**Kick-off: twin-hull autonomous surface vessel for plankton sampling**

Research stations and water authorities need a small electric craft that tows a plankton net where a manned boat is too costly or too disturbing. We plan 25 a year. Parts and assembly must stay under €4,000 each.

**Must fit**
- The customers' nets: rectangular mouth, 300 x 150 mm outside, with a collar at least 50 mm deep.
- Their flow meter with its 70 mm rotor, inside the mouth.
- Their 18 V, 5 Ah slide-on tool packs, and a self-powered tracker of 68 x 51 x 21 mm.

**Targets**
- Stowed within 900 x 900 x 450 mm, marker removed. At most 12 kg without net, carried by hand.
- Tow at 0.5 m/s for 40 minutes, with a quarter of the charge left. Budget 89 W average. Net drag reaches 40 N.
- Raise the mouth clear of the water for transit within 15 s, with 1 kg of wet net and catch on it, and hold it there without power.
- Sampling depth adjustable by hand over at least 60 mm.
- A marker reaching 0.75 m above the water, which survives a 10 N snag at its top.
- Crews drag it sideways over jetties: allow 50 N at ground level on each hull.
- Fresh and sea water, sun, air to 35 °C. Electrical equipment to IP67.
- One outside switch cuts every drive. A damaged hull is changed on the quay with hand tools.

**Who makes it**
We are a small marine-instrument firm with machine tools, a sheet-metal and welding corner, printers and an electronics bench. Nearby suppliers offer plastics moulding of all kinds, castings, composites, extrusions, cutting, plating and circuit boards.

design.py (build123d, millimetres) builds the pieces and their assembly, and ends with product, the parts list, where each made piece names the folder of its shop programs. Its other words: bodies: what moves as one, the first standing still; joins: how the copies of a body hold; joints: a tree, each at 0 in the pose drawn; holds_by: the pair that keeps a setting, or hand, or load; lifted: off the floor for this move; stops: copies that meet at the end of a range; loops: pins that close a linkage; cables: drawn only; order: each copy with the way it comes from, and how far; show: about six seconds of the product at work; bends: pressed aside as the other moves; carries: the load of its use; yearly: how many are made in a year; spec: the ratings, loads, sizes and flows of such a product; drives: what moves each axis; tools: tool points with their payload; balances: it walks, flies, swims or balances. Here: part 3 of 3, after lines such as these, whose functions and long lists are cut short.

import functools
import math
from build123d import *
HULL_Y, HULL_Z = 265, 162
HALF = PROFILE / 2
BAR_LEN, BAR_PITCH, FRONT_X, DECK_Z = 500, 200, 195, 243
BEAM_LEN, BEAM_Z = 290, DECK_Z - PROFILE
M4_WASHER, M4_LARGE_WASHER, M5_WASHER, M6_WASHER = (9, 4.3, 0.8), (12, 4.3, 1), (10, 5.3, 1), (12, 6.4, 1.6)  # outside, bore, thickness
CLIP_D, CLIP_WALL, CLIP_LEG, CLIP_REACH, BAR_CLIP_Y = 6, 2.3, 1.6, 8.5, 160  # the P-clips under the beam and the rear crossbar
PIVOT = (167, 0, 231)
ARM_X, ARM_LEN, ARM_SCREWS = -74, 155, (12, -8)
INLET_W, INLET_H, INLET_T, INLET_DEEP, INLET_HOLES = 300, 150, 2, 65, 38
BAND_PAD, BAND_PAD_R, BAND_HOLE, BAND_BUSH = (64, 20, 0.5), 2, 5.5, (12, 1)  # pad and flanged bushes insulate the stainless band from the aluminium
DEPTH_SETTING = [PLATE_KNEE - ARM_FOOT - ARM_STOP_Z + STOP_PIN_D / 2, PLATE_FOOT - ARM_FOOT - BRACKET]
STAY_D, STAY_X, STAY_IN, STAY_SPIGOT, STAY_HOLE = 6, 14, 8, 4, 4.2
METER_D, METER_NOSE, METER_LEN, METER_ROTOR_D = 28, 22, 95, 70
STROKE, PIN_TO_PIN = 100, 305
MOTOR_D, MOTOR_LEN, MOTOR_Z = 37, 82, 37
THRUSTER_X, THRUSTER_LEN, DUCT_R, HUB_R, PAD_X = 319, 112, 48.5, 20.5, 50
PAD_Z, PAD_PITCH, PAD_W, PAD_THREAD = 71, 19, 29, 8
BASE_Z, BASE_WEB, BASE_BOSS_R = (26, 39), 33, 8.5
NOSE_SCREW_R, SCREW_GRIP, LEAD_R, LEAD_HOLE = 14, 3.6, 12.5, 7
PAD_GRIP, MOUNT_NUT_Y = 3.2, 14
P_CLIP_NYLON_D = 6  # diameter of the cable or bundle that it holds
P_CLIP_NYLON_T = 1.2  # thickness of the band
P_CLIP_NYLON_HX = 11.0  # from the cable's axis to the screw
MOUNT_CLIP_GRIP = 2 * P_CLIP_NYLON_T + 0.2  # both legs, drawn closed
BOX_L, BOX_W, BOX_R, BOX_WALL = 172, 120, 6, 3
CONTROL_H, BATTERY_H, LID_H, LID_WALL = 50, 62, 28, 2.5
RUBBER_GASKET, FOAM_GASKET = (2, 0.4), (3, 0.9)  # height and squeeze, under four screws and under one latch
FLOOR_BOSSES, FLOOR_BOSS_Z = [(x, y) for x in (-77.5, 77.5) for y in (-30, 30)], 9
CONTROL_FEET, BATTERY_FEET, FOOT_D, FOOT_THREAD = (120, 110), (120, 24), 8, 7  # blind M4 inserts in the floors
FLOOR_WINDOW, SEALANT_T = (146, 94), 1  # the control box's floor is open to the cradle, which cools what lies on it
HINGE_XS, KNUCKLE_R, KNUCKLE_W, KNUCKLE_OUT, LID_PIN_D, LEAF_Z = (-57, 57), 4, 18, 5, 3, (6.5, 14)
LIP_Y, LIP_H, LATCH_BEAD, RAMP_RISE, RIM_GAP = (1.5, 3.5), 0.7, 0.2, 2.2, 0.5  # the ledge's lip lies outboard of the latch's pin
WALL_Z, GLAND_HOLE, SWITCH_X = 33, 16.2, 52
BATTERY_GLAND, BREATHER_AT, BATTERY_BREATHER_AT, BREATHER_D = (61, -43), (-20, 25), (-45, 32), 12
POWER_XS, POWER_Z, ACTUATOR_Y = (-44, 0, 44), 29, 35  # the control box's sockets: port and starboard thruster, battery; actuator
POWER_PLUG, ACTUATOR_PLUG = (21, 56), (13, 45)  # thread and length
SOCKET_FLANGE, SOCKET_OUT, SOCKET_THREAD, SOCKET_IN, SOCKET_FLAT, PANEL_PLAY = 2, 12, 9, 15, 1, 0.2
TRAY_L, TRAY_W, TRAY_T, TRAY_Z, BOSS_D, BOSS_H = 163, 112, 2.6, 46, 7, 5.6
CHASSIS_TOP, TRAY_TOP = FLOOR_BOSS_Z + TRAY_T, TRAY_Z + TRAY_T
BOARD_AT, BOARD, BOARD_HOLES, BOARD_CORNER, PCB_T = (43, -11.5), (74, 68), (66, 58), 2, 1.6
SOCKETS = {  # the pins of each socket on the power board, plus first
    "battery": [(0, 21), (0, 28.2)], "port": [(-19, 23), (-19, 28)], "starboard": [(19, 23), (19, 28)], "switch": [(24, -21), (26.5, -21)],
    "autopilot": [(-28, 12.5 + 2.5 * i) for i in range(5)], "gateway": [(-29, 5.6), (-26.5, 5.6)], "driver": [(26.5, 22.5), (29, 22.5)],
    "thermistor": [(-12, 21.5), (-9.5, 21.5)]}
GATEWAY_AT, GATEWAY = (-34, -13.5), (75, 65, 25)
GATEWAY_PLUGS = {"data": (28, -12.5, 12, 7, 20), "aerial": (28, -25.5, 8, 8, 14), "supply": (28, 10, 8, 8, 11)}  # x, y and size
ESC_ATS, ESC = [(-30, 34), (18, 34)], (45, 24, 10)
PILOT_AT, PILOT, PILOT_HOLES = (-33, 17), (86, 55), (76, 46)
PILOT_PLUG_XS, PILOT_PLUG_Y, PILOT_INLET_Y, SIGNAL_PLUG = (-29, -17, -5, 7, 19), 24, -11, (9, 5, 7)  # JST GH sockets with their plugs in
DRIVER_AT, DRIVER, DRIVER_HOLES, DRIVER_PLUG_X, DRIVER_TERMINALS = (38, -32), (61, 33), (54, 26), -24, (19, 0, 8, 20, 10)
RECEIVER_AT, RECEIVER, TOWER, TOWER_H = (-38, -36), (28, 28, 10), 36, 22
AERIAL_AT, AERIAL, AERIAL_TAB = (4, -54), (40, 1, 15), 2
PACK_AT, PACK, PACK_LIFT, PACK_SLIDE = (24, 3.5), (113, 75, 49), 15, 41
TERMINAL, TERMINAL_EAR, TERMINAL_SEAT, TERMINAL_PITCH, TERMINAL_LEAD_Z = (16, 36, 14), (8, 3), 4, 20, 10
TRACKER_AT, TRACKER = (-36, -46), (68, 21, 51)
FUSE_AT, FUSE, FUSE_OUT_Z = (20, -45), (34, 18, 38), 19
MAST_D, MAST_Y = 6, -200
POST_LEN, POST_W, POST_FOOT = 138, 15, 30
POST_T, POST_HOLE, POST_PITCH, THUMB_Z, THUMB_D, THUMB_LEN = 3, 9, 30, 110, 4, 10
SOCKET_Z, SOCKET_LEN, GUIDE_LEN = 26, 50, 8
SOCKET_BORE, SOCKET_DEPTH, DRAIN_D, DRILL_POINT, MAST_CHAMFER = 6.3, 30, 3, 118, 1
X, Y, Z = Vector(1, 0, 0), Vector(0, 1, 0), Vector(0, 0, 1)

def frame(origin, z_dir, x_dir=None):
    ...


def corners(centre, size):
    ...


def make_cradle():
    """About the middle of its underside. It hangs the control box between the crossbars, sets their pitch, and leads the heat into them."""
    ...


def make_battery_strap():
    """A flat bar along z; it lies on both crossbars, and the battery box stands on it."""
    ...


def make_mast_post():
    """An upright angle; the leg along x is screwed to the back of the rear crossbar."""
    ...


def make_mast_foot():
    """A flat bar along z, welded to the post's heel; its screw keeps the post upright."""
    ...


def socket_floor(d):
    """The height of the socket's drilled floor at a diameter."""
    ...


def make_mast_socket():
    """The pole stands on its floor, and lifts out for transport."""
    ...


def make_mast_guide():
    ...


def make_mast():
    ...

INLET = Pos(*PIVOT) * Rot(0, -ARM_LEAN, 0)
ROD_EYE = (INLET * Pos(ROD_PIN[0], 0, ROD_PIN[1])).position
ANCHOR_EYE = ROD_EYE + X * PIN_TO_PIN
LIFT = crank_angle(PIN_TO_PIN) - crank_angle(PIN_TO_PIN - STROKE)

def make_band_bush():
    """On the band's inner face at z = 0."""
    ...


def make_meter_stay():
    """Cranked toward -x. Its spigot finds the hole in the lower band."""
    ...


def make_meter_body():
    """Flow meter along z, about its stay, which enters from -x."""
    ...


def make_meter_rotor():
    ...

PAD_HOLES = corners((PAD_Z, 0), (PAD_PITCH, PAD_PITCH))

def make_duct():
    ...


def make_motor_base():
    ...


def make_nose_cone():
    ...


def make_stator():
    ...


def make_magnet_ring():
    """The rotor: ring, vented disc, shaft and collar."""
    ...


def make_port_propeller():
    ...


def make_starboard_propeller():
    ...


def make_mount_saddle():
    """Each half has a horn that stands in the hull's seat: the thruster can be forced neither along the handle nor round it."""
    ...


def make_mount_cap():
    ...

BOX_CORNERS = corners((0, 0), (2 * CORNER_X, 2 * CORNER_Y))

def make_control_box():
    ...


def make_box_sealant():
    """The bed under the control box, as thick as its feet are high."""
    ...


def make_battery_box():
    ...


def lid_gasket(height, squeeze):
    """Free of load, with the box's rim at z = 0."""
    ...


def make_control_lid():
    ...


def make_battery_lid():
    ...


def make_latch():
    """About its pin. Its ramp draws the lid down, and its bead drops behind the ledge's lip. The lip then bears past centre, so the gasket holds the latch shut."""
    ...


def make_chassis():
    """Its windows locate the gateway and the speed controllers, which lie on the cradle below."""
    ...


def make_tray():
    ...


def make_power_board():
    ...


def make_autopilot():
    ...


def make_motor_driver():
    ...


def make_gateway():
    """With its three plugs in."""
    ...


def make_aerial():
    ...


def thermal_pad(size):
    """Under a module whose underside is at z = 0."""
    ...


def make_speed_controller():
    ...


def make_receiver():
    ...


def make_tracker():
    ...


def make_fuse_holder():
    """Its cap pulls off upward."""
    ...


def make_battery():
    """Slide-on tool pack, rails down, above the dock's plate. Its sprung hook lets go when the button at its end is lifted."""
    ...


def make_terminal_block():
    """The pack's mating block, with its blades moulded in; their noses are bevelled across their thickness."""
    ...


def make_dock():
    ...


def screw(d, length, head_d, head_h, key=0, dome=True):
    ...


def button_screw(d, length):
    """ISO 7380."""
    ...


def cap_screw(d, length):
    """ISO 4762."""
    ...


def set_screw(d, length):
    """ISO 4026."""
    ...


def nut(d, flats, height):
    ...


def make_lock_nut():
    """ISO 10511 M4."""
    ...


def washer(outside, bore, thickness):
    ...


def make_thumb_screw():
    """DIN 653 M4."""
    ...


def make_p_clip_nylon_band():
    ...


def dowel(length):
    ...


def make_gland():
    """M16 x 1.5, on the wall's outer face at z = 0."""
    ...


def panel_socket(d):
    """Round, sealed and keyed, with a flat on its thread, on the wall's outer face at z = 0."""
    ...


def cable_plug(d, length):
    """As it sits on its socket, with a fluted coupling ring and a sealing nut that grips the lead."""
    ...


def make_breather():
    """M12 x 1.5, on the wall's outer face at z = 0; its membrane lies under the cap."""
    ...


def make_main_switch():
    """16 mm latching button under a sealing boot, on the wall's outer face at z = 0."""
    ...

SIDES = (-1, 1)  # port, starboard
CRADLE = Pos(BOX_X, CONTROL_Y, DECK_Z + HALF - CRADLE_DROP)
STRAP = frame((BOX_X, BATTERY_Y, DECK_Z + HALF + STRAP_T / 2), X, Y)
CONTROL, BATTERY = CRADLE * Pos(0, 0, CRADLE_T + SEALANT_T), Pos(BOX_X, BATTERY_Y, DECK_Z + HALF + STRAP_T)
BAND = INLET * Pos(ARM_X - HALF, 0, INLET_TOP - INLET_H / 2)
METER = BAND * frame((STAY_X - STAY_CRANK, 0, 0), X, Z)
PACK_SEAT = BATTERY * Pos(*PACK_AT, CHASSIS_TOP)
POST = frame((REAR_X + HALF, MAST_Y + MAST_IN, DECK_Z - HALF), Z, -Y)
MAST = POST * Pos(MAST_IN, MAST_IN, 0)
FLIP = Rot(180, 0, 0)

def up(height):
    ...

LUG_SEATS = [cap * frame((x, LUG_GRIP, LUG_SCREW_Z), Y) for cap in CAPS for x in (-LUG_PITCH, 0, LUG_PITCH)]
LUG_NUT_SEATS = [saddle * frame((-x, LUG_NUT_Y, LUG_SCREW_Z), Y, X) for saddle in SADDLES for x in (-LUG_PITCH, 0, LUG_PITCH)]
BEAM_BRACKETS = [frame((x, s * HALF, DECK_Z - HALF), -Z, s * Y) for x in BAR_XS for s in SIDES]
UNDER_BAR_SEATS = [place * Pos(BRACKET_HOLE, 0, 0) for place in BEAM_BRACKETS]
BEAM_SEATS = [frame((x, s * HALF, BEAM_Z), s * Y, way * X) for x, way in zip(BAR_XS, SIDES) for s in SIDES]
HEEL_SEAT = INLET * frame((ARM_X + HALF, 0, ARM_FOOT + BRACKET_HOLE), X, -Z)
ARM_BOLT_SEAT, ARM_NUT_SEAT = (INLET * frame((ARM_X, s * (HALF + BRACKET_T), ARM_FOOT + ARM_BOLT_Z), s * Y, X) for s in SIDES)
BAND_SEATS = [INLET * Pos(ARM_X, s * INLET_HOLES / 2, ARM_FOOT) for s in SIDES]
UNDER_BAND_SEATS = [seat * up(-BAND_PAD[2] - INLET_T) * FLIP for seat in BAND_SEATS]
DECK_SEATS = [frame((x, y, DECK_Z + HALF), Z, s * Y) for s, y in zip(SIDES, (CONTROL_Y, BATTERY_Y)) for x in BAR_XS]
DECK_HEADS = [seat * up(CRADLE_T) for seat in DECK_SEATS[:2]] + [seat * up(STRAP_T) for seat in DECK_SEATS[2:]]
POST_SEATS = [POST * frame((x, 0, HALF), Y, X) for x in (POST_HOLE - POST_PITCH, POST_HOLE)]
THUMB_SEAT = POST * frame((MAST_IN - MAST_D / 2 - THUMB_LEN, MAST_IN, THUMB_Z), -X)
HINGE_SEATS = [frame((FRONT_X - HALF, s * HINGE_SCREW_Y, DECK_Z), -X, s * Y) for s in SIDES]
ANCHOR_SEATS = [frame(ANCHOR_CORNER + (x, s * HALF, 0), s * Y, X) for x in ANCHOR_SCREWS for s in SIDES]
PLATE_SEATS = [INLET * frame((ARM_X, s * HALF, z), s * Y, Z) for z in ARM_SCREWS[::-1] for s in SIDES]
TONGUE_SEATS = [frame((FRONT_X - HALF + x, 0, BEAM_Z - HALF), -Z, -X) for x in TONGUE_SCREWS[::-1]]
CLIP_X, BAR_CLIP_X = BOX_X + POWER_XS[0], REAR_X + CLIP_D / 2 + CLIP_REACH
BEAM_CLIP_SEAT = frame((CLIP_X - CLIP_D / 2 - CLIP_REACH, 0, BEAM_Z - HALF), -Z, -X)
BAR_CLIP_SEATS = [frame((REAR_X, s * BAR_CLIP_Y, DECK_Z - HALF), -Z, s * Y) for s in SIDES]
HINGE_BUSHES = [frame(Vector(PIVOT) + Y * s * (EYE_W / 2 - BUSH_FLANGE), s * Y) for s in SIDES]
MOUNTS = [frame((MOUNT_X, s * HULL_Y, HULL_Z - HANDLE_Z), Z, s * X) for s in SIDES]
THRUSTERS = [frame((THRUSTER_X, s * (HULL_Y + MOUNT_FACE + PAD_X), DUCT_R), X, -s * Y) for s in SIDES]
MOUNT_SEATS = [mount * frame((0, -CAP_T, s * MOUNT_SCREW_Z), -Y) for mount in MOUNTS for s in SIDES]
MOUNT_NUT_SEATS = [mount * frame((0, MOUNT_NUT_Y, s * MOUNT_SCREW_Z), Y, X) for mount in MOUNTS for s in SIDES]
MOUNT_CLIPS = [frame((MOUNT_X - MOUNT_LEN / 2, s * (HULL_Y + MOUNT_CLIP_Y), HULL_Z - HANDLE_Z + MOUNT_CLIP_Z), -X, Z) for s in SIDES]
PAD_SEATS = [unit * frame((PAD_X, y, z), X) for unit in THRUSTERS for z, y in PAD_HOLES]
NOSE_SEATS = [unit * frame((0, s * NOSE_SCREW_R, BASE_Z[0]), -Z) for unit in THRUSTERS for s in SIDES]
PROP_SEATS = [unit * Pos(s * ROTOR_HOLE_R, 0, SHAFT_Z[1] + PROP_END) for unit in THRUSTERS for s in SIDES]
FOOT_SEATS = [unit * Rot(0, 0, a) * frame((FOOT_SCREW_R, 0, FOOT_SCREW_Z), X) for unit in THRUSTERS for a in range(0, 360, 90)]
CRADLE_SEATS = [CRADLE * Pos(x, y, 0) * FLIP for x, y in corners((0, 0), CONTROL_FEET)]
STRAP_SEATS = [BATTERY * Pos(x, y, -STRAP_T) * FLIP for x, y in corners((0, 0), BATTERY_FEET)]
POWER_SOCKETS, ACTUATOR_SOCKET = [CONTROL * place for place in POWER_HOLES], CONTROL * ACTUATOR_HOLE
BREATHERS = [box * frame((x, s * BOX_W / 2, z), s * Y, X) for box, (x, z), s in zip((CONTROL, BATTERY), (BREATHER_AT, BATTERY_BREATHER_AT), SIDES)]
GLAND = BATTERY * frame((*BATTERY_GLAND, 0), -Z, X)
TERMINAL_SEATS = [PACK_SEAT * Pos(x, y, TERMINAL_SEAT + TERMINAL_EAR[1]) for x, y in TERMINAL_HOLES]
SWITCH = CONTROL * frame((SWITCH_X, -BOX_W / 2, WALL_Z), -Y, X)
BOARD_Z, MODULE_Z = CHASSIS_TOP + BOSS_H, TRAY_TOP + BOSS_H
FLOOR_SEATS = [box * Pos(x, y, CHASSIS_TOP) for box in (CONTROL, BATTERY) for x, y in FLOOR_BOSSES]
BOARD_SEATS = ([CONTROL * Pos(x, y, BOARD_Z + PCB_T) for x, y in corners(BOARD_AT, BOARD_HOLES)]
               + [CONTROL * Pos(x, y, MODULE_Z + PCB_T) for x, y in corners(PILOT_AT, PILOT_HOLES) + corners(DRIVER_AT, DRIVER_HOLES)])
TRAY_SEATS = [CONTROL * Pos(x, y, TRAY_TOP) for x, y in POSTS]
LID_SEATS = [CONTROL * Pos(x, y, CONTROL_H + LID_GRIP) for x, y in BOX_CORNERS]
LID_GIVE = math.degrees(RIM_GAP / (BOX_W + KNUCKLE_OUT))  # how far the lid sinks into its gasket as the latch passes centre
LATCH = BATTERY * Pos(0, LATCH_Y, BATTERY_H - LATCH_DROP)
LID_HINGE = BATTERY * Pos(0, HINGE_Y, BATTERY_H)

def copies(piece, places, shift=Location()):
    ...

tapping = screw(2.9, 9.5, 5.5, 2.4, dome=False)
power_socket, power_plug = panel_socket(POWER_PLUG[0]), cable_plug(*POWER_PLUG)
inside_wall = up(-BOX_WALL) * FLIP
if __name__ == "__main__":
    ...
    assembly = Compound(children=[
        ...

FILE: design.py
        *copies(make_band_bush(), UNDER_BAND_SEATS),  # Band bush
        *copies(washer(*M4_LARGE_WASHER), UNDER_BAND_SEATS, up(BAND_BUSH[1])),  # Band washer
        *copies(make_lock_nut(), [seat * up(BAND_BUSH[1] + M4_LARGE_WASHER[2]) for seat in UNDER_BAND_SEATS] + MOUNT_NUT_SEATS + [ARM_NUT_SEAT]),  # Nut M4
        BAND * Pos(STAY_X, 0, INLET_T - INLET_H / 2) * make_meter_stay(),  # Meter stay-1
        METER * make_meter_body(),  # Flow meter-1
        METER * make_meter_rotor(),  # Flow meter rotor-1
        METER * up(-STAY_D / 2 - 12) * FLIP * set_screw(4, 12),  # Meter set screw-1

        *copies(make_mount_saddle(), MOUNTS),  # Mount saddle
        *copies(make_mount_cap(), MOUNTS),  # Mount cap
        *copies(make_p_clip_nylon_band(), MOUNT_CLIPS, Pos(-P_CLIP_NYLON_HX, 0)),  # Mount clip
        *copies(washer(*M4_WASHER), MOUNT_SEATS + [clip * up(MOUNT_CLIP_GRIP) for clip in MOUNT_CLIPS]),  # Mount washer
        *copies(screw(3.9, 13, 7.4, 3.2, dome=False), MOUNT_CLIPS, up(MOUNT_CLIP_GRIP + M4_WASHER[2])),  # Mount clip screw
        *copies(cap_screw(4, 30), MOUNT_SEATS, up(M4_WASHER[2])),  # Mount screw
        *copies(button_screw(3, 10), PAD_SEATS, up(PAD_GRIP)),  # Thruster screw
        *copies(make_duct(), THRUSTERS),  # Duct
        *copies(make_motor_base(), THRUSTERS),  # Motor base
        *copies(make_nose_cone(), THRUSTERS),  # Nose cone
        *copies(make_stator(), THRUSTERS),  # Stator
        *copies(make_magnet_ring(), THRUSTERS),  # Magnet ring
        THRUSTERS[0] * make_port_propeller(),  # Port propeller-1
        THRUSTERS[1] * make_starboard_propeller(),  # Starboard propeller-1
        *copies(button_screw(3, 6), PROP_SEATS),  # Propeller screw
        *copies(cap_screw(3, 10), NOSE_SEATS, up(SCREW_GRIP)),  # Nose screw
        *copies(tapping, FOOT_SEATS),  # Duct screw

        CRADLE * make_cradle(),  # Cradle-1
        STRAP * make_battery_strap(),  # Battery strap-1
        *copies(washer(*M5_WASHER), DECK_HEADS),  # Deck washer
        *copies(button_screw(5, 8), DECK_HEADS[:2], up(M5_WASHER[2])),  # Cradle screw
        *copies(button_screw(5, 12), DECK_HEADS[2:], up(M5_WASHER[2])),  # Strap screw
        CONTROL * make_box_sealant(),  # Box sealant-1
        CONTROL * make_control_box(),  # Control box-1
        BATTERY * make_battery_box(),  # Battery box-1
        *copies(button_screw(4, 8), CRADLE_SEATS),  # Control box screw
        *copies(button_screw(4, 12), STRAP_SEATS),  # Battery box screw
        CONTROL * up(CONTROL_H) * lid_gasket(*RUBBER_GASKET),  # Control lid gasket-1
        BATTERY * up(BATTERY_H) * lid_gasket(*FOAM_GASKET),  # Battery lid gasket-1
        CONTROL * up(CONTROL_H) * make_control_lid(),  # Control lid-1
        *copies(screw(4, 16, 8, 3.1, dome=False), LID_SEATS),  # Lid screw
        BATTERY * up(BATTERY_H) * make_battery_lid(),  # Battery lid-1
        *copies(dowel(KNUCKLE_W), [LID_HINGE * frame((x - KNUCKLE_W / 2, 0, 0), X) for x in HINGE_XS]),  # Lid pin
        LATCH * make_latch(),  # Latch-1
        LATCH * frame((-10, 0, 0), X) * dowel(20),  # Latch pin-1
        GLAND * make_gland(),  # Gland-1
        GLAND * inside_wall * nut(16, 22, 5),  # Gland nut-1
        *copies(power_socket, POWER_SOCKETS[:2]),  # Thruster socket
        POWER_SOCKETS[2] * power_socket,  # Battery socket-1
        *copies(nut(POWER_PLUG[0], 25, 4), POWER_SOCKETS, inside_wall),  # Socket nut
        *copies(power_plug, POWER_SOCKETS[:2]),  # Thruster plug
        POWER_SOCKETS[2] * power_plug,  # Battery plug-1
        ACTUATOR_SOCKET * panel_socket(ACTUATOR_PLUG[0]),  # Actuator socket-1
        ACTUATOR_SOCKET * inside_wall * nut(ACTUATOR_PLUG[0], 17, 3),  # Actuator socket nut-1
        ACTUATOR_SOCKET * cable_plug(*ACTUATOR_PLUG),  # Actuator plug-1
        *copies(make_breather(), BREATHERS),  # Breather
        *copies(nut(BREATHER_D, 17, 4), BREATHERS, inside_wall),  # Breather nut
        SWITCH * make_main_switch(),  # Main switch-1
        SWITCH * inside_wall * nut(16, 18, 3),  # Switch nut-1
        CONTROL * up(FLOOR_BOSS_Z) * make_chassis(),  # Chassis-1
        CONTROL * up(TRAY_Z) * make_tray(),  # Tray-1
        BATTERY * up(FLOOR_BOSS_Z) * make_dock(),  # Dock-1
        *copies(tapping, FLOOR_SEATS + TRAY_SEATS),  # Tray screw
        *copies(tapping, BOARD_SEATS),  # Board screw
        CONTROL * Pos(*BOARD_AT, BOARD_Z) * make_power_board(),  # Power board-1
        CONTROL * Pos(*GATEWAY_AT) * thermal_pad(GATEWAY),  # Gateway pad-1
        CONTROL * Pos(*GATEWAY_AT) * make_gateway(),  # Gateway-1
        CONTROL * Pos(*AERIAL_AT, TRAY_TOP) * make_aerial(),  # Aerial-1
        *copies(thermal_pad(ESC), [CONTROL * Pos(*at) for at in ESC_ATS]),  # Controller pad
        *copies(make_speed_controller(), [CONTROL * Pos(*at) for at in ESC_ATS]),  # Speed controller
        CONTROL * Pos(*PILOT_AT, MODULE_Z) * make_autopilot(),  # Autopilot-1
        CONTROL * Pos(*DRIVER_AT, MODULE_Z) * make_motor_driver(),  # Motor driver-1
        CONTROL * Pos(*RECEIVER_AT, TRAY_TOP + TOWER_H - RECEIVER[2]) * make_receiver(),  # Satellite receiver-1
        PACK_SEAT * make_terminal_block(),  # Terminal block-1
        *copies(tapping, TERMINAL_SEATS),  # Terminal screw
        PACK_SEAT * make_battery(),  # Battery-1
        BATTERY * Pos(*TRACKER_AT, CHASSIS_TOP) * make_tracker(),  # Tracker-1
        BATTERY * Pos(*FUSE_AT, CHASSIS_TOP) * make_fuse_holder(),  # Fuse holder-1

        POST * make_mast_post(),  # Mast post-1
        POST * frame((0, POST_T / 2, HALF), -X, Z) * make_mast_foot(),  # Mast foot-1

        *copies(button_screw(5, 8), POST_SEATS, up(POST_T)),  # Post screw
        THUMB_SEAT * make_thumb_screw(),  # Mast screw-1
        MAST * up(SOCKET_Z) * make_mast_socket(),  # Mast socket-1
        MAST * up(POST_LEN - GUIDE_LEN) * make_mast_guide(),  # Mast guide-1
        MAST * up(SOCKET_Z + socket_floor(MAST_D - 2 * MAST_CHAMFER)) * make_mast(),  # Mast-1
    ])


# ---------------------------------------------------------------- product

ORANGE, PRINT_ORANGE, BLACK = "#f4521e plastic", "#fa6a1e plastic", "#1d2026 plastic"
STAINLESS, EXTRUDED = "stainless steel 316", "aluminium 6063-T6"
ACTUATOR = "electric linear actuator 12 V, 750 N, 10 mm/s, stroke 100, self-locking, with end switches, IP65"
LARGE_WASHER = "large washer ISO7093 M4, 12 x 1, stainless"
METER_UNIT = "mechanical flow meter with counter, 70 mm rotor"
THRUSTER = "ducted underwater thruster 97 mm, flooded brushless motor 470 KV, 18 V, 25 A, with potted lead and a propeller of each hand"


def made(name, material, finish, **more):
    return {name: {"folder": name.lower().replace(" ", "_"), "material": material, "finish": finish, **more}}


def standard(name, size, finish="stainless steel"):
    return {name: {"bought": size, "finish": finish, **({"material": STAINLESS} if finish == "stainless steel" else {})}}


def unit(name, sold_as, material, finish, grams, *threads):
    return {name: {"bought": sold_as, "material": material, "finish": finish, "grams": grams, **({"threads": list(threads)} if threads else {})}}


def thread(d, pitch, start, end, male=False):
    return {"male": male, "d": d, "pitch": pitch, "from": list(start), "to": list(end)}


def names(piece, *numbers):
    return [f"{piece}-{n}" for n in numbers]


def xyz(v):
    return [round(c, 4) for c in v]


def way(place, axis=Z):
    return (place * Pos(axis)).position - place.position


def put(what, direction=Z, travel=40):
    return {"put": [what] if isinstance(what, str) else what, "from": xyz(direction), "travel": travel}


def fit(piece, first, seats, travel=25, axis=Z):
    """One step a copy, each along its seat's axis."""
    return [put(f"{piece}-{first + i}", way(seat, axis), travel) for i, seat in enumerate(seats)]


def slide(piece, first, seats, travel):
    """Slot nuts enter from the profile's end."""
    return fit(piece, first, seats, travel, X)


def nut_inside(name, seat, travel):
    """Comes down into the box, and then onto its thread in the wall."""
    return {"put": [name], "path": [xyz(way(seat, -Z) * travel), [0, 0, 50]]}


def thruster_steps(k, side):
    """One bought thruster with its mount saddle, k = 1 to port and 2 to starboard."""
    i = k - 1
    parts = [*(f"{p}-{k}" for p in ("Duct", "Motor base", "Nose cone", "Stator")), *rotor(k, side), *names("Nose screw", 2 * k - 1, 2 * k), *names("Duct screw", *range(4 * i + 1, 4 * k + 1))]
    return [
        {"group": f"saddle {k}", "steps": [{"put": [f"Mount saddle-{k}"]}, *fit("Nut M4", 2 * i + 3, MOUNT_NUT_SEATS[2 * i:2 * k])]},
        {"group": f"thruster {k}", "steps": [{"put": parts}, put(f"@saddle {k}", way(THRUSTERS[i], X)), *fit("Thruster screw", 4 * i + 1, PAD_SEATS[4 * i:4 * k], 35),
                                             put(f"Mount clip-{k}", -X), put(f"Mount washer-{4 + k}", -X), put(f"Mount clip screw-{k}", -X)]}]


def rotor(k, side):
    return [f"Magnet ring-{k}", f"{side} propeller-1", *names("Propeller screw", 2 * k - 1, 2 * k)]


def hull_steps(k):
    """One hull with its clamps and thruster, then onto the ends of the crossbars. The thruster's plug goes through the seat before the mount does.
    The lug screws are tightened last, when the keys have found the slots."""
    i, out = k - 1, Y * SIDES[k - 1]
    pair = (2 * i + 1, 2 * i + 2)
    return [
        {"group": f"hull {k}", "steps": [
            {"put": [f"Hull-{k}"]}, put(f"Vent plug-{k}", X, 15), {"put": names("Clamp liner", *pair, 4 + k), "in_place": "wound"},
            put(names("Clamp saddle", *pair), -out, 70), put(names("Clamp cap", *pair), out, 70), put(names("Clamp sleeve", *pair), out, 60),
            *fit("Lug nut", 6 * i + 1, LUG_NUT_SEATS[6 * i:6 * k]), *fit("Lug screw", 6 * i + 1, LUG_SEATS[6 * i:6 * k]),
            put(f"@thruster {k}", out, 80), put(f"Mount cap-{k}", -out, 70),
            *fit("Mount washer", 2 * i + 1, MOUNT_SEATS[2 * i:2 * k]), *fit("Mount screw", 2 * i + 1, MOUNT_SEATS[2 * i:2 * k], 45)]},
        put(f"@hull {k}", out, 80), put(names("Clamp washer", *pair), out, 60), put(names("Clamp bolt", *pair), out, 60)]


def pin_steps(k):
    """The port screw is locked into the pin at the bench, and is its head: a key in it holds the pin while the other screw is driven or undone."""
    return [{"group": f"pin {k}", "steps": [{"put": [f"Pivot pin-{k}"]}, put(f"Pin washer-{2 * k - 1}", -Y), put(f"Pin screw-{2 * k - 1}", -Y)]},
            put(f"@pin {k}", -Y), put(f"Pin washer-{2 * k}", Y), put(f"Pin screw-{2 * k}", Y)]


def plate_screws(first, seats):
    return [*fit("Plate sleeve", first, seats), *fit("Plate screw", first, seats)]


ORDER = [
    {"put": ["Centre beam-1"]}, *slide("Slot nut M4", 1, BEAM_SEATS, 90), *slide("Slot nut M5", 1, ANCHOR_SEATS, 70),
    *slide("Slot nut M5", 13, [BEAM_CLIP_SEAT], 70), *slide("Slot nut M5", 9, TONGUE_SEATS, 40),
    put(names("Crossbar", 1, 2)), *slide("Slot nut M4", 5, UNDER_BAR_SEATS, 250), *slide("Slot nut M5", 16, DECK_SEATS, 135),
    *slide("Slot nut M5", 11, HINGE_SEATS, 250), *slide("Slot nut M5", 14, POST_SEATS, 95), *slide("Slot nut M5", 20, BAR_CLIP_SEATS, 105),
    *fit("Corner bracket", 1, BEAM_BRACKETS, 30, X), *fit("Bracket screw", 1, BEAM_SEATS + UNDER_BAR_SEATS),
    {"group": "hinge", "steps": [{"put": ["Hinge block-1"]}, *fit("Hinge bush", 1, HINGE_BUSHES)]},
    put("@hinge", -X), *plate_screws(9, TONGUE_SEATS + HINGE_SEATS),
    put("Port anchor plate-1", -Y), put("Starboard anchor plate-1", Y), *plate_screws(1, ANCHOR_SEATS), put("Anchor stop pin-1", -Y),
    {"group": "inlet", "steps": [
        {"put": ["Lower inlet band-1"]}, put("Meter stay-1", way(INLET)), put("Upper inlet band-1", way(INLET)), put("Band pad-1", way(INLET)), put(names("Corner bracket", 5, 6), way(INLET)),
        *fit("Band bush", 1, UNDER_BAND_SEATS, 15), *fit("Band screw", 1, BAND_SEATS), *fit("Band washer", 1, UNDER_BAND_SEATS, 15), *fit("Nut M4", 1, UNDER_BAND_SEATS, 15),
        {"group": "arm", "steps": [{"put": ["Inlet arm-1"]}, *slide("Slot nut M4", 9, [HEEL_SEAT], 20), *slide("Slot nut M5", 5, PLATE_SEATS, 100), put("Arm stop pin-1", -Y)]},
        put("@arm", way(INLET)), put("Arm bolt-1", -Y, 50), put("Nut M4-7", Y, 20), put("Corner bracket-7", way(INLET, X)), *fit("Bracket screw", 9, [HEEL_SEAT]),
        put("Port lift plate-1", -Y), put("Starboard lift plate-1", Y), *plate_screws(5, PLATE_SEATS),
        {"put": ["Flow meter-1", "Flow meter rotor-1"], "path": [xyz(way(INLET) * 26), xyz(way(INLET, X) * 140)]}, put("Meter set screw-1", way(INLET, -X), 25)]},
    put("@inlet", -X, 60), *pin_steps(1), put(["Actuator case-1", "Actuator rod-1"], Z, 60), *pin_steps(3), *pin_steps(2),

    {"group": "control box", "steps": [
        {"put": ["Cradle-1"]}, {"put": ["Box sealant-1"], "in_place": "poured"}, put("Control box-1"), *fit("Control box screw", 1, CRADLE_SEATS),
        put("Chassis-1", Z, 60), *fit("Tray screw", 1, FLOOR_SEATS[:4], 60), put(["Gateway pad-1", *names("Controller pad", 1, 2)], Z, 60),
        put(names("Speed controller", 1, 2), Z, 60),  # the sockets follow while the box is still empty enough for a socket spanner
        put([*names("Thruster socket", 1, 2), "Battery socket-1"], Y), *(nut_inside(f"Socket nut-{1 + i}", seat, 13) for i, seat in enumerate(POWER_SOCKETS)),
        put("Actuator socket-1", X), nut_inside("Actuator socket nut-1", ACTUATOR_SOCKET, 13),
        put("Gateway-1", Z, 60), put("Power board-1", Z, 60), *fit("Board screw", 1, BOARD_SEATS[:4], 60), put("Breather-1", -Y), nut_inside("Breather nut-1", BREATHERS[0], 6),
        put("Main switch-1", -Y), nut_inside("Switch nut-1", SWITCH, 24), put("Control lid gasket-1"),
        {"group": "tray", "steps": [
            {"put": ["Tray-1"]}, put(["Autopilot-1", "Motor driver-1", "Satellite receiver-1"]), *fit("Board screw", 5, BOARD_SEATS[4:]), put("Aerial-1", -Y)]},
        put("@tray"), *fit("Tray screw", 9, TRAY_SEATS), put("Control lid-1"), *fit("Lid screw", 1, LID_SEATS, 40)]},
    {"group": "battery box", "steps": [
        {"put": ["Battery box-1"]}, put("Battery strap-1", -Z), *fit("Battery box screw", 1, STRAP_SEATS), put("Gland-1", -Z), put("Gland nut-1", Z, 80),
        {"group": "dock", "steps": [{"put": ["Dock-1"]}, put("Terminal block-1"), *fit("Terminal screw", 1, TERMINAL_SEATS), put("Fuse holder-1")]},
        put("@dock", Z, 80), *fit("Tray screw", 5, FLOOR_SEATS[4:], 80), put("Breather-2", Y), nut_inside("Breather nut-2", BREATHERS[1], 6), put("Battery lid gasket-1")]},
    put("@control box", Z, 80), put("@battery box", Z, 80), *fit("Deck washer", 1, DECK_HEADS), *fit("Cradle screw", 1, DECK_HEADS[:2]), *fit("Strap screw", 1, DECK_HEADS[2:]),
    {"put": ["Battery-1"], "path": [[-PACK_SLIDE, 0, 0], [0, 0, 100]]}, put("Tracker-1", Z, 80),
    put("Battery lid-1"), {**put("Latch-1", Y, 20), "aside": {"Battery lid-1": [0, 0, -LATCH_BEAD]}}, put("Latch pin-1", X, 25), put("Lid pin-1", -X, 25), put("Lid pin-2", X, 25),
    {"group": "mast post", "steps": [{"put": ["Mast post-1"]}, put("Mast foot-1", Y, 20), put(["Mast socket-1", "Mast guide-1"], X, 20)]},
    put("@mast post", X), put(names("Post screw", 1, 2), X), put("Mast-1", Z, 140), put("Mast screw-1", Y, 20),
    *thruster_steps(1, "Port"), *hull_steps(1), *thruster_steps(2, "Starboard"), *hull_steps(2),
    {"put": [*names("Thruster plug", 1, 2), "Battery plug-1"], "path": [[0, 11, 0], [0, 0, -9], [0, 85, 0], [0, 0, 100]]}, put("Actuator plug-1", X),
    *(put(names(piece, 1, 2, 3), -Z) for piece in ("Thruster lead clip", "Clip washer", "Clip screw"))]


def lead(d, finish, *points, on=Location(), radius=0, starts_on="frame"):
    """A cable in straight runs between the points, bent round each by three diameters' radius, or more."""
    points, radius = [(on * Pos(*p)).position for p in points], max(radius, 3 * d)
    legs = [(b - a).normalized() for a, b in zip(points, points[1:])]
    stations = [(points[0], legs[0])]
    for corner, before, after in zip(points[1:], legs, legs[1:]):
        half = math.radians(before.get_angle(after)) / 2
        middle = corner + (after - before).normalized() * (radius / math.cos(half) - radius)
        stations += [(corner - before * radius * math.tan(half), before), (middle, (before + after).normalized()), (corner + after * radius * math.tan(half), after)]
    stations.append((points[-1], legs[-1]))
    return {"d": d, "finish": finish, "through": [["frame" if i else starts_on, xyz(p), xyz(w)] for i, (p, w) in enumerate(stations)]}


def hop(start, end, height):
    """Up from one point, across at a height, and down onto the other."""
    return [start, (*start[:2], height), (*end[:2], height), end]


def pin(socket, k, aside=0):
    x, y = SOCKETS[socket][k]
    return (BOARD_AT[0] + x + aside, BOARD_AT[1] + y, BOARD_Z + PCB_T)


def gateway_plug(name, aside=0):
    x, y, _, _, height = GATEWAY_PLUGS[name]
    return (GATEWAY_AT[0] + x + aside, GATEWAY_AT[1] + y, GATEWAY[2] + height)


def pilot_plug(k, side):
    return (PILOT_AT[0] + PILOT_PLUG_XS[k], PILOT_AT[1] + side * PILOT_PLUG_Y, SIGNAL_TOP)


def to_driver(k, x):
    """Into the side of terminal k."""
    y, z = DRIVER_AT[1] + DRIVER_TERMINALS[3] * (1.5 - k) / 4, MODULE_TOP + 4
    return [(x, y, z), (DRIVER_AT[0] + DRIVER_TERMINALS[0] + DRIVER_TERMINALS[2] / 2, y, z)]


def thruster_lead(k, *crossing):
    """From the stator through the nose cone to the clip on its mount, through the slot above the lower handle, and drawn snug up the hull's inner side to the clip under the crossbar."""
    start = (THRUSTERS[k] * Pos(LEAD_R, 0, BASE_WEB)).position
    clip = (MOUNT_CLIPS[k] * Pos(-P_CLIP_NYLON_HX, 0, P_CLIP_NYLON_D / 2 + P_CLIP_NYLON_T)).position
    on_hull = ((THRUSTER_X, 16, start.Z), (clip.X, 35, clip.Z), (clip.X, -56, clip.Z), (376, -71, 122), (BAR_CLIP_X, -70, BAR_CLIP_Z))
    return lead(6.3, BLACK_LEAD, start, (THRUSTER_X, start.Y, start.Z), *((x, SIDES[k] * (HULL_Y + y), z) for x, y, z in on_hull), *crossing, PLUG_TAILS[k])


def pair(d, route):
    """The plus and the minus core in the control box; route gives the points of core k."""
    return [lead(d, finish, *route(k), on=CONTROL) for k, finish in enumerate((RED_LEAD, BLACK_LEAD))]


RED_LEAD, BLACK_LEAD, GREY_LEAD, WHITE_LEAD = "red rubber", "black rubber", "light grey rubber", "white rubber"
MODULE_TOP = MODULE_Z + PCB_T
SIGNAL_TOP, SIGNAL_RUN = MODULE_TOP + SIGNAL_PLUG[2], 69
CLIP_Z, BAR_CLIP_Z = (z - HALF - CLIP_WALL - CLIP_D / 2 for z in (BEAM_Z, DECK_Z))
SOCKET_BACK = BOX_W / 2 - SOCKET_IN
PLUG_TAILS = [(socket * up(POWER_PLUG[1])).position for socket in POWER_SOCKETS]
ACTUATOR_TAIL, GLAND_END = (ACTUATOR_SOCKET * up(ACTUATOR_PLUG[1])).position, (GLAND * up(-8)).position
TERMINAL_Y, TERMINAL_Z, FUSE_END = PACK_AT[1] - TERMINAL[1] / 2, CHASSIS_TOP + TERMINAL_LEAD_Z, (FUSE_AT[0] + FUSE[0] / 2, FUSE_AT[1])

# Supply rails
#   18 V battery, 21 A rated and 33 A at the drives' peak: pack > terminal block > 40 A fuse beside the pack > battery lead (two cores of 2.5 mm2 a pole, and one for the
#     pack's thermistor) > 5-pole plug > XT60 > shunts > two 35 A relays on the power board. The main switch feeds both coils through a resettable fuse, so it cuts every drive.
#   18 V switched, on each relay: 15 A blade fuse > XT30 (15 A for good, 30 A for a minute) > 50 A speed controller > three phases > 30 A plug > thruster lead > 25 A stator.
#     The output is capped at 60 %, so the rated 0.3 N m (15 A in the phases) draws 9 A, and the peak of 0.5 N m (25 A) draws 15 A.
#     Each controller holds its phases to 25 A and cuts out when its rotor stalls, so a fouled thruster stops by itself; the fuse backs that up.
#   18 V switched, from the starboard relay: 3 A blade fuse > motor driver, which gives 12 V by its duty > 2-pole plug > actuator lead.
#     The driver's current limit is set to 2 A, about 400 N at the rod and 140 N at the inlet, which so stops on a hand or the ground.
#     Afloat, the autopilot halts the lift at 10 degrees bow down, lowers it again from 12, and caps astern thrust at 10 % while the inlet is up.
#   18 V switched, from the port relay, each behind a resettable fuse: gateway (0.2 A); diode and hold-up capacitor > step-down converter 5 V, 1 A > autopilot (0.7 A).
#     The converter works down to 6.5 V, and the pack gives 14.9 V at the drives' peak on a quarter of its charge.
#     The autopilot's five cores also bring it the pack's voltage, current and temperature; it turns for home when a quarter of the charge is left.
#   5 V from the autopilot: satellite receiver and compass, and the signal leads to both speed controllers and the motor driver. USB joins it to the gateway, and coax that to the aerial.
#   The motors have no brakes or encoders; the actuator's end switches are inside it. The tracker has its own cells; the flow meter is mechanical.
CABLES = [
    thruster_lead(0, (BAR_CLIP_X, -130, BAR_CLIP_Z), (CLIP_X, -50, CLIP_Z), (CLIP_X, 36, CLIP_Z), PLUG_TAILS[0] + Y * 50),
    thruster_lead(1, (BAR_CLIP_X, 112, BAR_CLIP_Z), (PLUG_TAILS[1].X, 72, BAR_CLIP_Z), PLUG_TAILS[1] + Y * 54),
    lead(10, GREY_LEAD, GLAND_END, GLAND_END - Z * 70, PLUG_TAILS[2] + (0, 76, -62), PLUG_TAILS[2] + Y * 76, PLUG_TAILS[2]),
    lead(5, GREY_LEAD, ANCHOR_EYE + Z * MOTOR_Z, ANCHOR_EYE + (28, 0, MOTOR_Z), (452, -40, 210), (500, -95, 222), (478, -95, 288), ACTUATOR_TAIL + X * 16, ACTUATOR_TAIL,
         radius=20, starts_on="actuator"),

    lead(4.3, RED_LEAD, (52, TERMINAL_Y, TERMINAL_Z), (52, FUSE_AT[1], TERMINAL_Z), (*FUSE_END, TERMINAL_Z), on=BATTERY),
    lead(4.3, RED_LEAD, (*FUSE_END, CHASSIS_TOP + FUSE_OUT_Z), (58.5, -44, CHASSIS_TOP + FUSE_OUT_Z), (58.5, -44, 8), on=BATTERY),
    lead(4.3, BLACK_LEAD, (62, TERMINAL_Y, TERMINAL_Z), (63.5, -44, TERMINAL_Z), (63.5, -44, 8), on=BATTERY),
    lead(1.3, WHITE_LEAD, (57, TERMINAL_Y, TERMINAL_Z), (59.5, -39.5, TERMINAL_Z), (59.5, -39.5, 8), on=BATTERY),

    *(core for aside in (-1.5, 1.5) for core in pair(2.6, lambda k: [
        *hop(pin("battery", k, aside), (POWER_XS[2] + aside, 37 - 4 * k, POWER_Z + 4 - 8 * k), 58 - 6 * k), (POWER_XS[2] + aside, SOCKET_BACK, POWER_Z + 4 - 8 * k)])),
    lead(1.3, WHITE_LEAD, *hop(pin("thermistor", 0), (40, 36, POWER_Z), 39), (40, SOCKET_BACK, POWER_Z), on=CONTROL),
    *pair(2.6, lambda k: [*hop(pin("port", k), (20 + 6 * k, 28 + 5 * k, 30), 56 - 7 * k), (-14, 28 + 5 * k, 30), (-14, 28 + 5 * k, ESC[2])]),
    *pair(2.6, lambda k: [*hop(pin("starboard", k), (57 + 5 * k, 28 + 5 * k, 18), 56 - 7 * k), (34, 28 + 5 * k, 18), (34, 28 + 5 * k, ESC[2])]),
    *(lead(2.6, finish, (x + aside, SOCKET_BACK, POWER_Z), (x + aside + 2, 37, POWER_Z), (x + aside + 2, 37, ESC[2]), on=CONTROL)
      for x in POWER_XS[:2] for aside, finish in ((-4, "blue rubber"), (0, WHITE_LEAD), (4, "green rubber"))),
    *pair(1.5, lambda k: [(SWITCH_X + 4 - 8 * k, 23 - BOX_W / 2, WALL_Z), *hop((SWITCH_X + 4 - 8 * k, -32, WALL_Z), pin("switch", k), 42.5 + 2 * k)]),
    *pair(1.8, lambda k: [pin("driver", k), (*pin("driver", k)[:2], MODULE_TOP + 4), *to_driver(k, pin("driver", k)[0])]),
    *pair(1.8, lambda k: [(BOX_L / 2 - SOCKET_IN, ACTUATOR_Y + 3 * k, WALL_Z), (65.5, ACTUATOR_Y + 3 * k, WALL_Z), (65.5, ACTUATOR_Y + 3 * k, 66 + 3 * k), *to_driver(2 + k, 77 + 3 * k)]),
    *pair(1.5, lambda k: hop(pin("gateway", k), gateway_plug("supply", 1 - 2 * k), 41 + 2 * k)),
    *(lead(1.3, finish, pin("autopilot", k), (*pin("autopilot", k)[:2], MODULE_TOP + 3.5), (PILOT_AT[0] + PILOT[0] / 2, pin("autopilot", k)[1], MODULE_TOP + 3.5), on=CONTROL)
      for k, finish in enumerate((RED_LEAD, BLACK_LEAD, WHITE_LEAD, WHITE_LEAD, WHITE_LEAD))),

    lead(2, WHITE_LEAD, (-23, 42, ESC[2]), (-23, 42, 20), *hop((-23, 50, 36), pilot_plug(2, 1), SIGNAL_RUN), on=CONTROL),
    lead(2, WHITE_LEAD, *hop((23, 42, ESC[2]), pilot_plug(4, 1), SIGNAL_RUN), on=CONTROL),
    lead(2, WHITE_LEAD, *hop((DRIVER_AT[0] + DRIVER_PLUG_X, DRIVER_AT[1], SIGNAL_TOP), pilot_plug(4, -1), SIGNAL_RUN), on=CONTROL),
    lead(2, WHITE_LEAD, (RECEIVER_AT[0], RECEIVER_AT[1] + RECEIVER[1] / 2, SIGNAL_RUN), (*pilot_plug(2, -1)[:2], SIGNAL_RUN), pilot_plug(2, -1), on=CONTROL),
    lead(3, BLACK_LEAD, *hop(gateway_plug("data"), pilot_plug(3, -1), SIGNAL_RUN + 3), on=CONTROL),
    lead(1.5, BLACK_LEAD, gateway_plug("aerial"), (*gateway_plug("aerial")[:2], 58), (gateway_plug("aerial")[0], AERIAL_AT[1], 58), on=CONTROL),
]


def hinge(name, on, moves, place, axis, **more):
    return {"name": name, "type": "hinge", "on": on, "moves": moves, "at": xyz(place), "axis": xyz(axis), **more}


def socket_threads(d):
    return thread(d, 1, (0, 0, 0), (0, 0, -SOCKET_THREAD), True), thread(d, 1, (0, 0, SOCKET_FLANGE), (0, 0, SOCKET_OUT), True)


def ring_thread(d):
    return thread(d, 1, (0, 0, SOCKET_FLANGE + 1), (0, 0, SOCKET_OUT))


def feet_threads(feet, start):
    return [thread(4, 0.7, (x, y, start), (x, y, FOOT_THREAD)) for x, y in corners((0, 0), feet)]


product = {
    "name": "Portable catamaran drone",
    "yearly": 25,
    "pieces": {
        **made("Hull", "HDPE", ORANGE), **made("Vent plug", "HDPE", ORANGE),  # UV-stabilised, bought from their moulder
        **made("Clamp saddle", "PETG", PRINT_ORANGE), **made("Clamp cap", "PETG", PRINT_ORANGE),
        **made("Mount saddle", "PETG", BLACK), **made("Mount cap", "PETG", BLACK), **made("Hinge block", "PETG", PRINT_ORANGE),
        **made("Port lift plate", "PETG", PRINT_ORANGE), **made("Starboard lift plate", "PETG", PRINT_ORANGE),
        **made("Port anchor plate", "PETG", PRINT_ORANGE), **made("Starboard anchor plate", "PETG", PRINT_ORANGE),
        **made("Chassis", "PETG", PRINT_ORANGE), **made("Tray", "PETG", PRINT_ORANGE), **made("Dock", "PETG", PRINT_ORANGE),
        **made("Crossbar", EXTRUDED, "aluminium"), **made("Centre beam", EXTRUDED, "aluminium"), **made("Inlet arm", EXTRUDED, "aluminium"),
        **made("Upper inlet band", STAINLESS, "stainless steel"), **made("Lower inlet band", STAINLESS, "stainless steel"),  # two halves, since the brake can't close one strip
        **made("Meter stay", STAINLESS, "stainless steel"), **made("Pivot pin", STAINLESS, "stainless steel"),
        **made("Mast post", STAINLESS, "stainless steel"), **made("Mast foot", STAINLESS, "stainless steel"),
        **made("Mast socket", STAINLESS, "stainless steel"), **made("Mast guide", STAINLESS, "stainless steel"),
        **made("Cradle", "aluminium 5052-H32", "aluminium"), **made("Battery strap", EXTRUDED, "aluminium"),
        **made("Clamp sleeve", STAINLESS, "stainless steel"), **made("Plate sleeve", STAINLESS, "stainless steel"),
        **made("Band pad", "PET", "black plastic"), **made("Power board", "FR4", "green plastic"),

        # Each thruster is sold whole, and weighs 344 g without its lead; the parts that show are named one by one
        **unit("Duct", THRUSTER, "PC", BLACK, 98, *(thread(3, 0.5, (PAD_X, y, z), (PAD_X - PAD_THREAD, y, z)) for z, y in PAD_HOLES)),
        **unit("Motor base", THRUSTER, "PC and stainless steel", BLACK, 45), **unit("Nose cone", THRUSTER, "PC", BLACK, 11),
        **unit("Stator", THRUSTER, "steel and copper in epoxy", "copper", 58), **unit("Magnet ring", THRUSTER, "stainless steel and neodymium", "blackened steel", 112),
        **unit("Port propeller", THRUSTER, "PC", "#2f86e0 plastic", 15), **unit("Starboard propeller", THRUSTER, "PC", "#2f86e0 plastic", 15),
        **unit("Duct screw", THRUSTER, STAINLESS, "stainless steel", 0.6), **unit("Nose screw", THRUSTER, STAINLESS, "stainless steel", 0.9),
        **unit("Propeller screw", THRUSTER, STAINLESS, "stainless steel", 0.4),
        **unit("Actuator case", ACTUATOR, "aluminium and steel", "aluminium", 750), **unit("Actuator rod", ACTUATOR, "stainless steel", "chrome", 150),
        **unit("Flow meter", METER_UNIT, "acetal (POM)", "white plastic", 110, thread(4, 0.7, (0, 0, -METER_NOSE + 1), (0, 0, -STAY_D / 2))),
        **unit("Flow meter rotor", METER_UNIT, "acetal (POM)", "white plastic", 15),
        # Each enclosure is sold whole, with its lid, gasket and screws or pins and latch; here its parts are named one by one
        **unit("Control box", "enclosure base 172 x 120 x 50, ABS, IP67, with blind M4 inserts, its holes and floor cut out", "ABS", "#dcdde0 plastic", 135,
               *(thread(4, 0.7, (x, y, CONTROL_H), (x, y, CONTROL_H - 12)) for x, y in BOX_CORNERS), *feet_threads(CONTROL_FEET, -SEALANT_T)),
        **unit("Battery box", "hinged enclosure base 172 x 120 x 62, ABS, IP67, with blind M4 inserts, drilled", "ABS", "#cdd0d4 plastic", 205, *feet_threads(BATTERY_FEET, 0)),
        **unit("Control lid", "clear enclosure lid 172 x 120 x 28, PC", "PC", "clear", 115),
        **unit("Battery lid", "clear hinged enclosure lid 172 x 120 x 28, PC", "PC", "clear", 118),
        **unit("Control lid gasket", "enclosure lid gasket 172 x 120, EPDM", "rubber EPDM", "#3a2a2a rubber", 3),
        **unit("Battery lid gasket", "enclosure lid gasket 172 x 120, closed-cell EPDM foam", "closed-cell EPDM foam", "#3a2a2a rubber", 1.2),
        **unit("Latch", "over-centre enclosure lid latch 14 mm", "PA6", "#cdd0d4 plastic", 2),
        **unit("Gland", "dome gland M16 x 1.5 for 4.5 to 10 mm leads, PA6, IP68", "PA6", "light grey plastic", 7, thread(16, 1.5, (0, 0, 0), (0, 0, -8), True)),
        **unit("Gland nut", "gland lock nut M16 x 1.5, nylon", "PA6", "light grey plastic", 1.5, thread(16, 1.5, (0, 0, 0), (0, 0, 5))),
        **unit("Thruster socket", "round panel socket 21 mm with a flat, keyed, 3 poles of 30 A, IP68", "PA6", "black plastic", 16, *socket_threads(POWER_PLUG[0])),
        **unit("Battery socket", "round panel socket 21 mm with a flat and pins, keyed, 5 poles of 30 A, IP68", "PA6", "black plastic", 18, *socket_threads(POWER_PLUG[0])),
        **unit("Actuator socket", "round panel socket 13 mm with a flat, keyed, 2 poles of 13 A, IP68", "PA6", "black plastic", 5, *socket_threads(ACTUATOR_PLUG[0])),
        **unit("Thruster plug", "round cable plug 21 mm with strain relief, keyed, 3 poles of 30 A, IP68", "PA6", "black plastic", 26, ring_thread(POWER_PLUG[0])),
        **unit("Battery plug", "round cable plug 21 mm with shrouded contacts and strain relief, keyed, 5 poles of 30 A, IP68", "PA6", "black plastic", 28, ring_thread(POWER_PLUG[0])),
        **unit("Actuator plug", "round cable plug 13 mm with strain relief, keyed, 2 poles of 13 A, IP68", "PA6", "black plastic", 9, ring_thread(ACTUATOR_PLUG[0])),
        **unit("Socket nut", "panel nut M21 x 1, nylon", "PA6", "black plastic", 1, thread(POWER_PLUG[0], 1, (0, 0, 0), (0, 0, 4))),
        **unit("Actuator socket nut", "panel nut M13 x 1, nylon", "PA6", "black plastic", 0.4, thread(ACTUATOR_PLUG[0], 1, (0, 0, 0), (0, 0, 3))),
        **unit("Breather", "membrane vent M12 x 1.5, PA6, IP68", "PA6", "light grey plastic", 2, thread(BREATHER_D, 1.5, (0, 0, 0), (0, 0, -8), True)),
        **unit("Breather nut", "lock nut M12 x 1.5, nylon", "PA6", "light grey plastic", 0.6, thread(BREATHER_D, 1.5, (0, 0, 0), (0, 0, 4))),
        **unit("Box sealant", "marine adhesive sealant, MS polymer", "MS polymer rubber", "light grey rubber", 9),
        **unit("Gateway pad", "thermal pad 75 x 65 x 1, adhesive on both faces, 1.5 W/mK", "filled acrylic rubber", "light grey rubber", 9),
        **unit("Controller pad", "thermal pad 45 x 24 x 1, adhesive on both faces, 1.5 W/mK", "filled acrylic rubber", "light grey rubber", 2),
        **unit("Main switch", "latching push button switch 16 mm with sealing boot, 24 V 3 A, IP67", "PA6", "white plastic", 12, thread(16, 1, (0, 0, 0), (0, 0, -10), True)),
        **unit("Switch nut", "panel nut M16 x 1", "brass", "nickel", 2, thread(16, 1, (0, 0, 0), (0, 0, 3))),
        **unit("Battery", "slide-on lithium-ion tool battery 18 V 5 Ah, with latch, protection and thermistor", "PC-ABS", "black plastic", 630),
        **unit("Terminal block", "terminal block for the slide-on tool battery, 60 A, with two power blades and a thermistor blade", "PA6-GF30", "black plastic", 16),
        **unit("Fuse holder", "in-line holder with cap, and slow cartridge fuse 32 V 40 A", "PVC", "black plastic", 32),
        **unit("Tracker", "satellite tracker with its own cells, 68 x 51 x 21", "ABS", "dark grey plastic", 88),
        **unit("Autopilot", "autopilot computer module 86 x 55, 5 V 3 W, with inertial sensor, barometer, analogue inputs and wireless", "FR4", "#27405e plastic", 36),
        **unit("Satellite receiver", "satellite receiver and compass module 28 x 28, 5 V 0.3 W", "FR4", "#d8c8a8 plastic", 10),
        **unit("Gateway", "4G gateway module with SMA aerial socket, 9 to 30 V, 3 W", "aluminium", "dark grey paint", 134),
        **unit("Aerial", "self-adhesive 4G aerial 40 x 15 with coax and SMA plug", "FR4", "white plastic", 2),
        **unit("Speed controller", "brushless speed controller module 50 A, 7 to 26 V, sensorless, reversing, with stall cut-out and its phase current limit set to 25 A", "FR4", "black plastic", 40),
        **unit("Motor driver", "brushed motor driver module 13 A, 6 to 30 V, with current limit", "FR4", "#2c5a44 plastic", 20),
        **unit("Mast", "glass-fibre flag pole 6 x 800", "glass fibre", ORANGE, 43),
        **unit("Mast screw", "knurled thumb screw DIN653 M4x10, nylon", "PA6", "white plastic", 1, thread(THUMB_D, 0.7, (0, 0, 0), (0, 0, -THUMB_LEN), True)),
        **unit("Corner bracket", "corner bracket 20 x 20 x 17 for profile 20, die-cast", "aluminium", "aluminium", 6),
        **unit("Slot nut M4", "hammer nut with spring leaf for profile 20, slot 6, M4, stainless", STAINLESS, "stainless steel", 1.2, thread(4, 0.7, (0, 0, 1.3), (0, 0, -3.1))),
        **unit("Slot nut M5", "hammer nut with spring leaf for profile 20, slot 6, M5, stainless", STAINLESS, "stainless steel", 1.1, thread(5, 0.8, (0, 0, 1.3), (0, 0, -3.1))),
        **unit("Hinge bush", "flanged plain bush 6 x 8 x 8, flange 12, plastic", "filled pa6 with solid lubricant", "dark grey plastic", 0.35),
        **unit("Band bush", "insulating flanged bush for M4, 5.3 x 2, flange 12 x 1, nylon", "PA6", "white plastic", 0.15),
        **unit("Clamp liner", "ribbed pipe-clamp liner strip 30 x 3, six ribs of 1.5, EPDM 50 Shore A, cut to length", "rubber EPDM", "black rubber", 7.2),
        **unit("Thruster lead clip", "P-clip 6 mm, band 12 wide, rubber-lined stainless steel, M5", STAINLESS, "black rubber", 5),
        **unit("Mount clip", "nylon P-clip 6 mm, 10 wide, M4, black", "PA6", "black plastic", 0.65),
        **unit("Pin washer", LARGE_WASHER, STAINLESS, "stainless steel", 0.8), **unit("Band washer", LARGE_WASHER, STAINLESS, "stainless steel", 0.8),
        **unit("Arm stop pin", "slotted spring pin ISO 8752 4 x 20, stainless", "stainless spring steel 301", "stainless steel", 1.2),
        **unit("Anchor stop pin", "slotted spring pin ISO 8752 4 x 32, stainless", "stainless spring steel 301", "stainless steel", 1.9),

        # Screws and pins in aluminium go in with barrier paste; other machine screws without a lock nut with thread locker, of a grade that spares PETG and polycarbonate.
        # Through their sleeves the clamp bolts take 5 N m and the plate screws 2.5; the arm's bolt takes 2, and the band screws 0.8 on their nylon flanges.
        # Lug screws take 0.1 N m and mount screws 0.25 beyond their nuts' drag; they leave the gaps at the handle open, and are drawn up again as the liners set.
        **standard("Bracket screw", "ISO7380 M4x8"), **standard("Pin screw", "ISO7380 M4x8"),
        **standard("Band screw", "ISO7380 M4x16"), **standard("Arm bolt", "ISO7380 M4x35"), **standard("Nut M4", "ISO10511 M4"),
        **standard("Plate screw", "ISO7380 M5x12"), **standard("Post screw", "ISO7380 M5x8"),
        **standard("Cradle screw", "ISO7380 M5x8"), **standard("Strap screw", "ISO7380 M5x12"), **standard("Deck washer", "ISO7089 M5"),
        **standard("Control box screw", "ISO7380 M4x8"), **standard("Battery box screw", "ISO7380 M4x12"),
        **standard("Clip screw", "ISO7380 M5x8"), **standard("Clip washer", "ISO7089 M5"), **standard("Mount washer", "ISO7089 M4"),
        **standard("Clamp bolt", "ISO7380 M6x40"), **standard("Clamp washer", "ISO7089 M6"), **standard("Lug screw", "ISO7380 M3x14"), **standard("Lug nut", "ISO4032 M3"),
        **standard("Mount screw", "ISO4762 M4x30"), **standard("Thruster screw", "ISO7380 M3x10"), **standard("Mount clip screw", "TAPPING 3.9x13"),
        **standard("Meter set screw", "ISO4026 M4x12"), **standard("Lid screw", "ISO7045 M4x16"),
        **standard("Tray screw", "TAPPING 2.9x9.5"), **standard("Board screw", "TAPPING 2.9x9.5"), **standard("Terminal screw", "TAPPING 2.9x9.5"),
        **standard("Lid pin", "ISO2338 3x18"), **standard("Latch pin", "ISO2338 3x20"),
    },

    "bodies": {
        "frame": ["Centre beam-1"],
        "lever": ["Port lift plate-1", "Starboard lift plate-1", *(n for p in ("Slot nut M5", "Plate sleeve", "Plate screw") for n in names(p, 5, 6, 7, 8)),
                  *names("Pivot pin", 1, 2), *names("Pin washer", 1, 2, 3, 4), *names("Pin screw", 1, 2, 3, 4)],
        "inlet": ["Inlet arm-1", "Upper inlet band-1", "Lower inlet band-1", "Meter stay-1", "Flow meter-1", "Meter set screw-1", *names("Corner bracket", 5, 6, 7),
                  "Slot nut M4-9", "Bracket screw-9", "Arm bolt-1", "Nut M4-7", "Arm stop pin-1", "Band pad-1",
                  *(n for p in ("Band screw", "Band bush", "Band washer", "Nut M4") for n in names(p, 1, 2))],
        "actuator": ["Actuator case-1"], "rod": ["Actuator rod-1"],
        "port rotor": rotor(1, "Port"), "starboard rotor": rotor(2, "Starboard"),
        "meter rotor": ["Flow meter rotor-1"], "lid": ["Battery lid-1"], "latch": ["Latch-1"],
    },
    "joins": [
        *([f"Vent plug-{k}", f"Hull-{k}", "weld"] for k in (1, 2)),  # hot-air welded round the head
        *([f"Clamp liner-{n}", f"Clamp saddle-{n}", "clamp"] for n in (1, 2, 3, 4)), *([f"Clamp liner-{4 + k}", f"Mount saddle-{k}", "clamp"] for k in (1, 2)),
        *([liner, f"Hull-{k}", "clamp"] for k in (1, 2) for liner in names("Clamp liner", 2 * k - 1, 2 * k, 4 + k)),
        ["Control lid gasket-1", "Control box-1", "glue"], ["Battery lid gasket-1", "Battery box-1", "glue"],
        *([bush, "Hinge block-1", "press"] for bush in names("Hinge bush", 1, 2)),
        ["Arm stop pin-1", "Inlet arm-1", "press"], ["Anchor stop pin-1", "Centre beam-1", "press"],
        ["Lower inlet band-1", "Upper inlet band-1", "weld"], ["Meter stay-1", "Lower inlet band-1", "weld"],  # TIG, ground flush
        *([part, "Mast post-1", "weld"] for part in ("Mast foot-1", "Mast socket-1", "Mast guide-1")),  # TIG
        *([pin, "Battery box-1", "press"] for pin in ("Lid pin-1", "Lid pin-2", "Latch pin-1")),
        ["Battery-1", "Dock-1", "snap"], ["Box sealant-1", "Cradle-1", "glue"], ["Box sealant-1", "Control box-1", "glue"], ["Aerial-1", "Tray-1", "glue"],
        *([part, pad, "glue"] for pad, cooled in (("Gateway pad-1", "Gateway-1"), ("Controller pad-1", "Speed controller-1"), ("Controller pad-2", "Speed controller-2"))
          for part in (cooled, "Cradle-1")),
        # These lie on hook-and-loop tape, in a fence or a pocket, and peel off
        ["Satellite receiver-1", "Tray-1", "glue"], ["Tracker-1", "Dock-1", "glue"], ["Fuse holder-1", "Dock-1", "glue"],
    ],
    "joints": [
        hinge("port propeller", "frame", "port rotor", THRUSTERS[0].position, X),
        hinge("starboard propeller", "frame", "starboard rotor", THRUSTERS[1].position, X),
        hinge("inlet hinge", "frame", "lever", PIVOT, Y, range=[0, LIFT]),
        {"name": "inlet depth", "type": "slide", "on": "lever", "moves": "inlet", "at": xyz((INLET * Pos(ARM_X, 0, 0)).position), "axis": xyz(way(INLET)),
         "range": DEPTH_SETTING, "holds_by": ["Port lift plate-1", "Inlet arm-1"], "lifted": True},  # set by hand; four screws clamp both plates to the arm
        hinge("actuator pivot", "frame", "actuator", ANCHOR_EYE, Y, range=[-1.7, 3.9]),
        {"name": "actuator rod", "type": "slide", "on": "actuator", "moves": "rod", "at": xyz(ROD_EYE), "axis": [1, 0, 0], "range": [0, STROKE]},
        hinge("flow meter", "inlet", "meter rotor", METER.position, way(METER)),
        hinge("latch", "frame", "latch", LATCH.position, -X, range=[0, 168], after={"battery lid": -LID_GIVE}, holds_by=["Latch-1", "Battery lid-1"]),
        hinge("battery lid", "frame", "lid", LID_HINGE.position, X, range=[-LID_GIVE, 140], after={"latch": 60}, holds_by="hand"),
    ],
    "stops": [{"joint": "inlet depth", "at": DEPTH_SETTING[0], "between": ["Arm stop pin-1", "Port lift plate-1"]},
              {"joint": "inlet depth", "at": DEPTH_SETTING[1], "between": ["Corner bracket-5", "Port lift plate-1"]}],
    "bends": [["Battery lid gasket-1", "Battery lid-1"]],  # the foam gives as the latch passes centre
    "loops": [{"between": ["rod", "lever"], "at": xyz(ROD_EYE), "axis": [0, 1, 0]}],
    "drives": [
        *({"joint": f"{side} propeller", "by": [f"Stator-{k}", f"Magnet ring-{k}"], "rated": 0.3, "peak": 0.5, "speed": 21000} for k, side in ((1, "port"), (2, "starboard"))),
        {"joint": "actuator rod", "by": ["Actuator case-1", "Actuator rod-1"], "rated": 750, "peak": 750, "speed": 10},
    ],
    "tools": [{"on": "Upper inlet band-1", "at": xyz((BAND * Pos(INLET_DEEP, 0, 0)).position), "payload_kg": 1}],  # wet net, cod-end and catch, which are strapped on for a tow
    "balances": True,  # it floats; ashore it stands on its ducts and the lowered inlet
    "carries": [{"on": ["Lower inlet band-1"], "newtons": 10}],
    "cables": CABLES,
    "order": ORDER,
    "show": [
        {"move": {"actuator rod": STROKE, "port propeller": 720, "starboard propeller": -720}, "seconds": 1.8},  # inlet up for the run out
        {"move": {"port propeller": 1800, "starboard propeller": 0}, "seconds": 1, "steady": True},  # a turn on the spot
        {"move": {"actuator rod": 0, "port propeller": 2520, "starboard propeller": -720}, "seconds": 1.8},
        {"move": {"port propeller": 3960, "starboard propeller": -2160, "flow meter": -720}, "seconds": 1.6, "steady": True},  # sampling
    ],
    "spec": {"grams": 10400, "volts": 18, "watts": 89,  # grams: estimated, 11 kg ready to launch less net and cod-end
             "loads": [{"on": "Lower inlet band-1", "newtons": 40, "way": [1, 0, 0]}],  # drag of the net
             "work": [{"drive": "actuator rod", "by": "motor", "out": "inlet hinge", "travel": math.floor(LIFT), "newtons": 9000, "rated": 750}]},  # against that drag and the weight
}
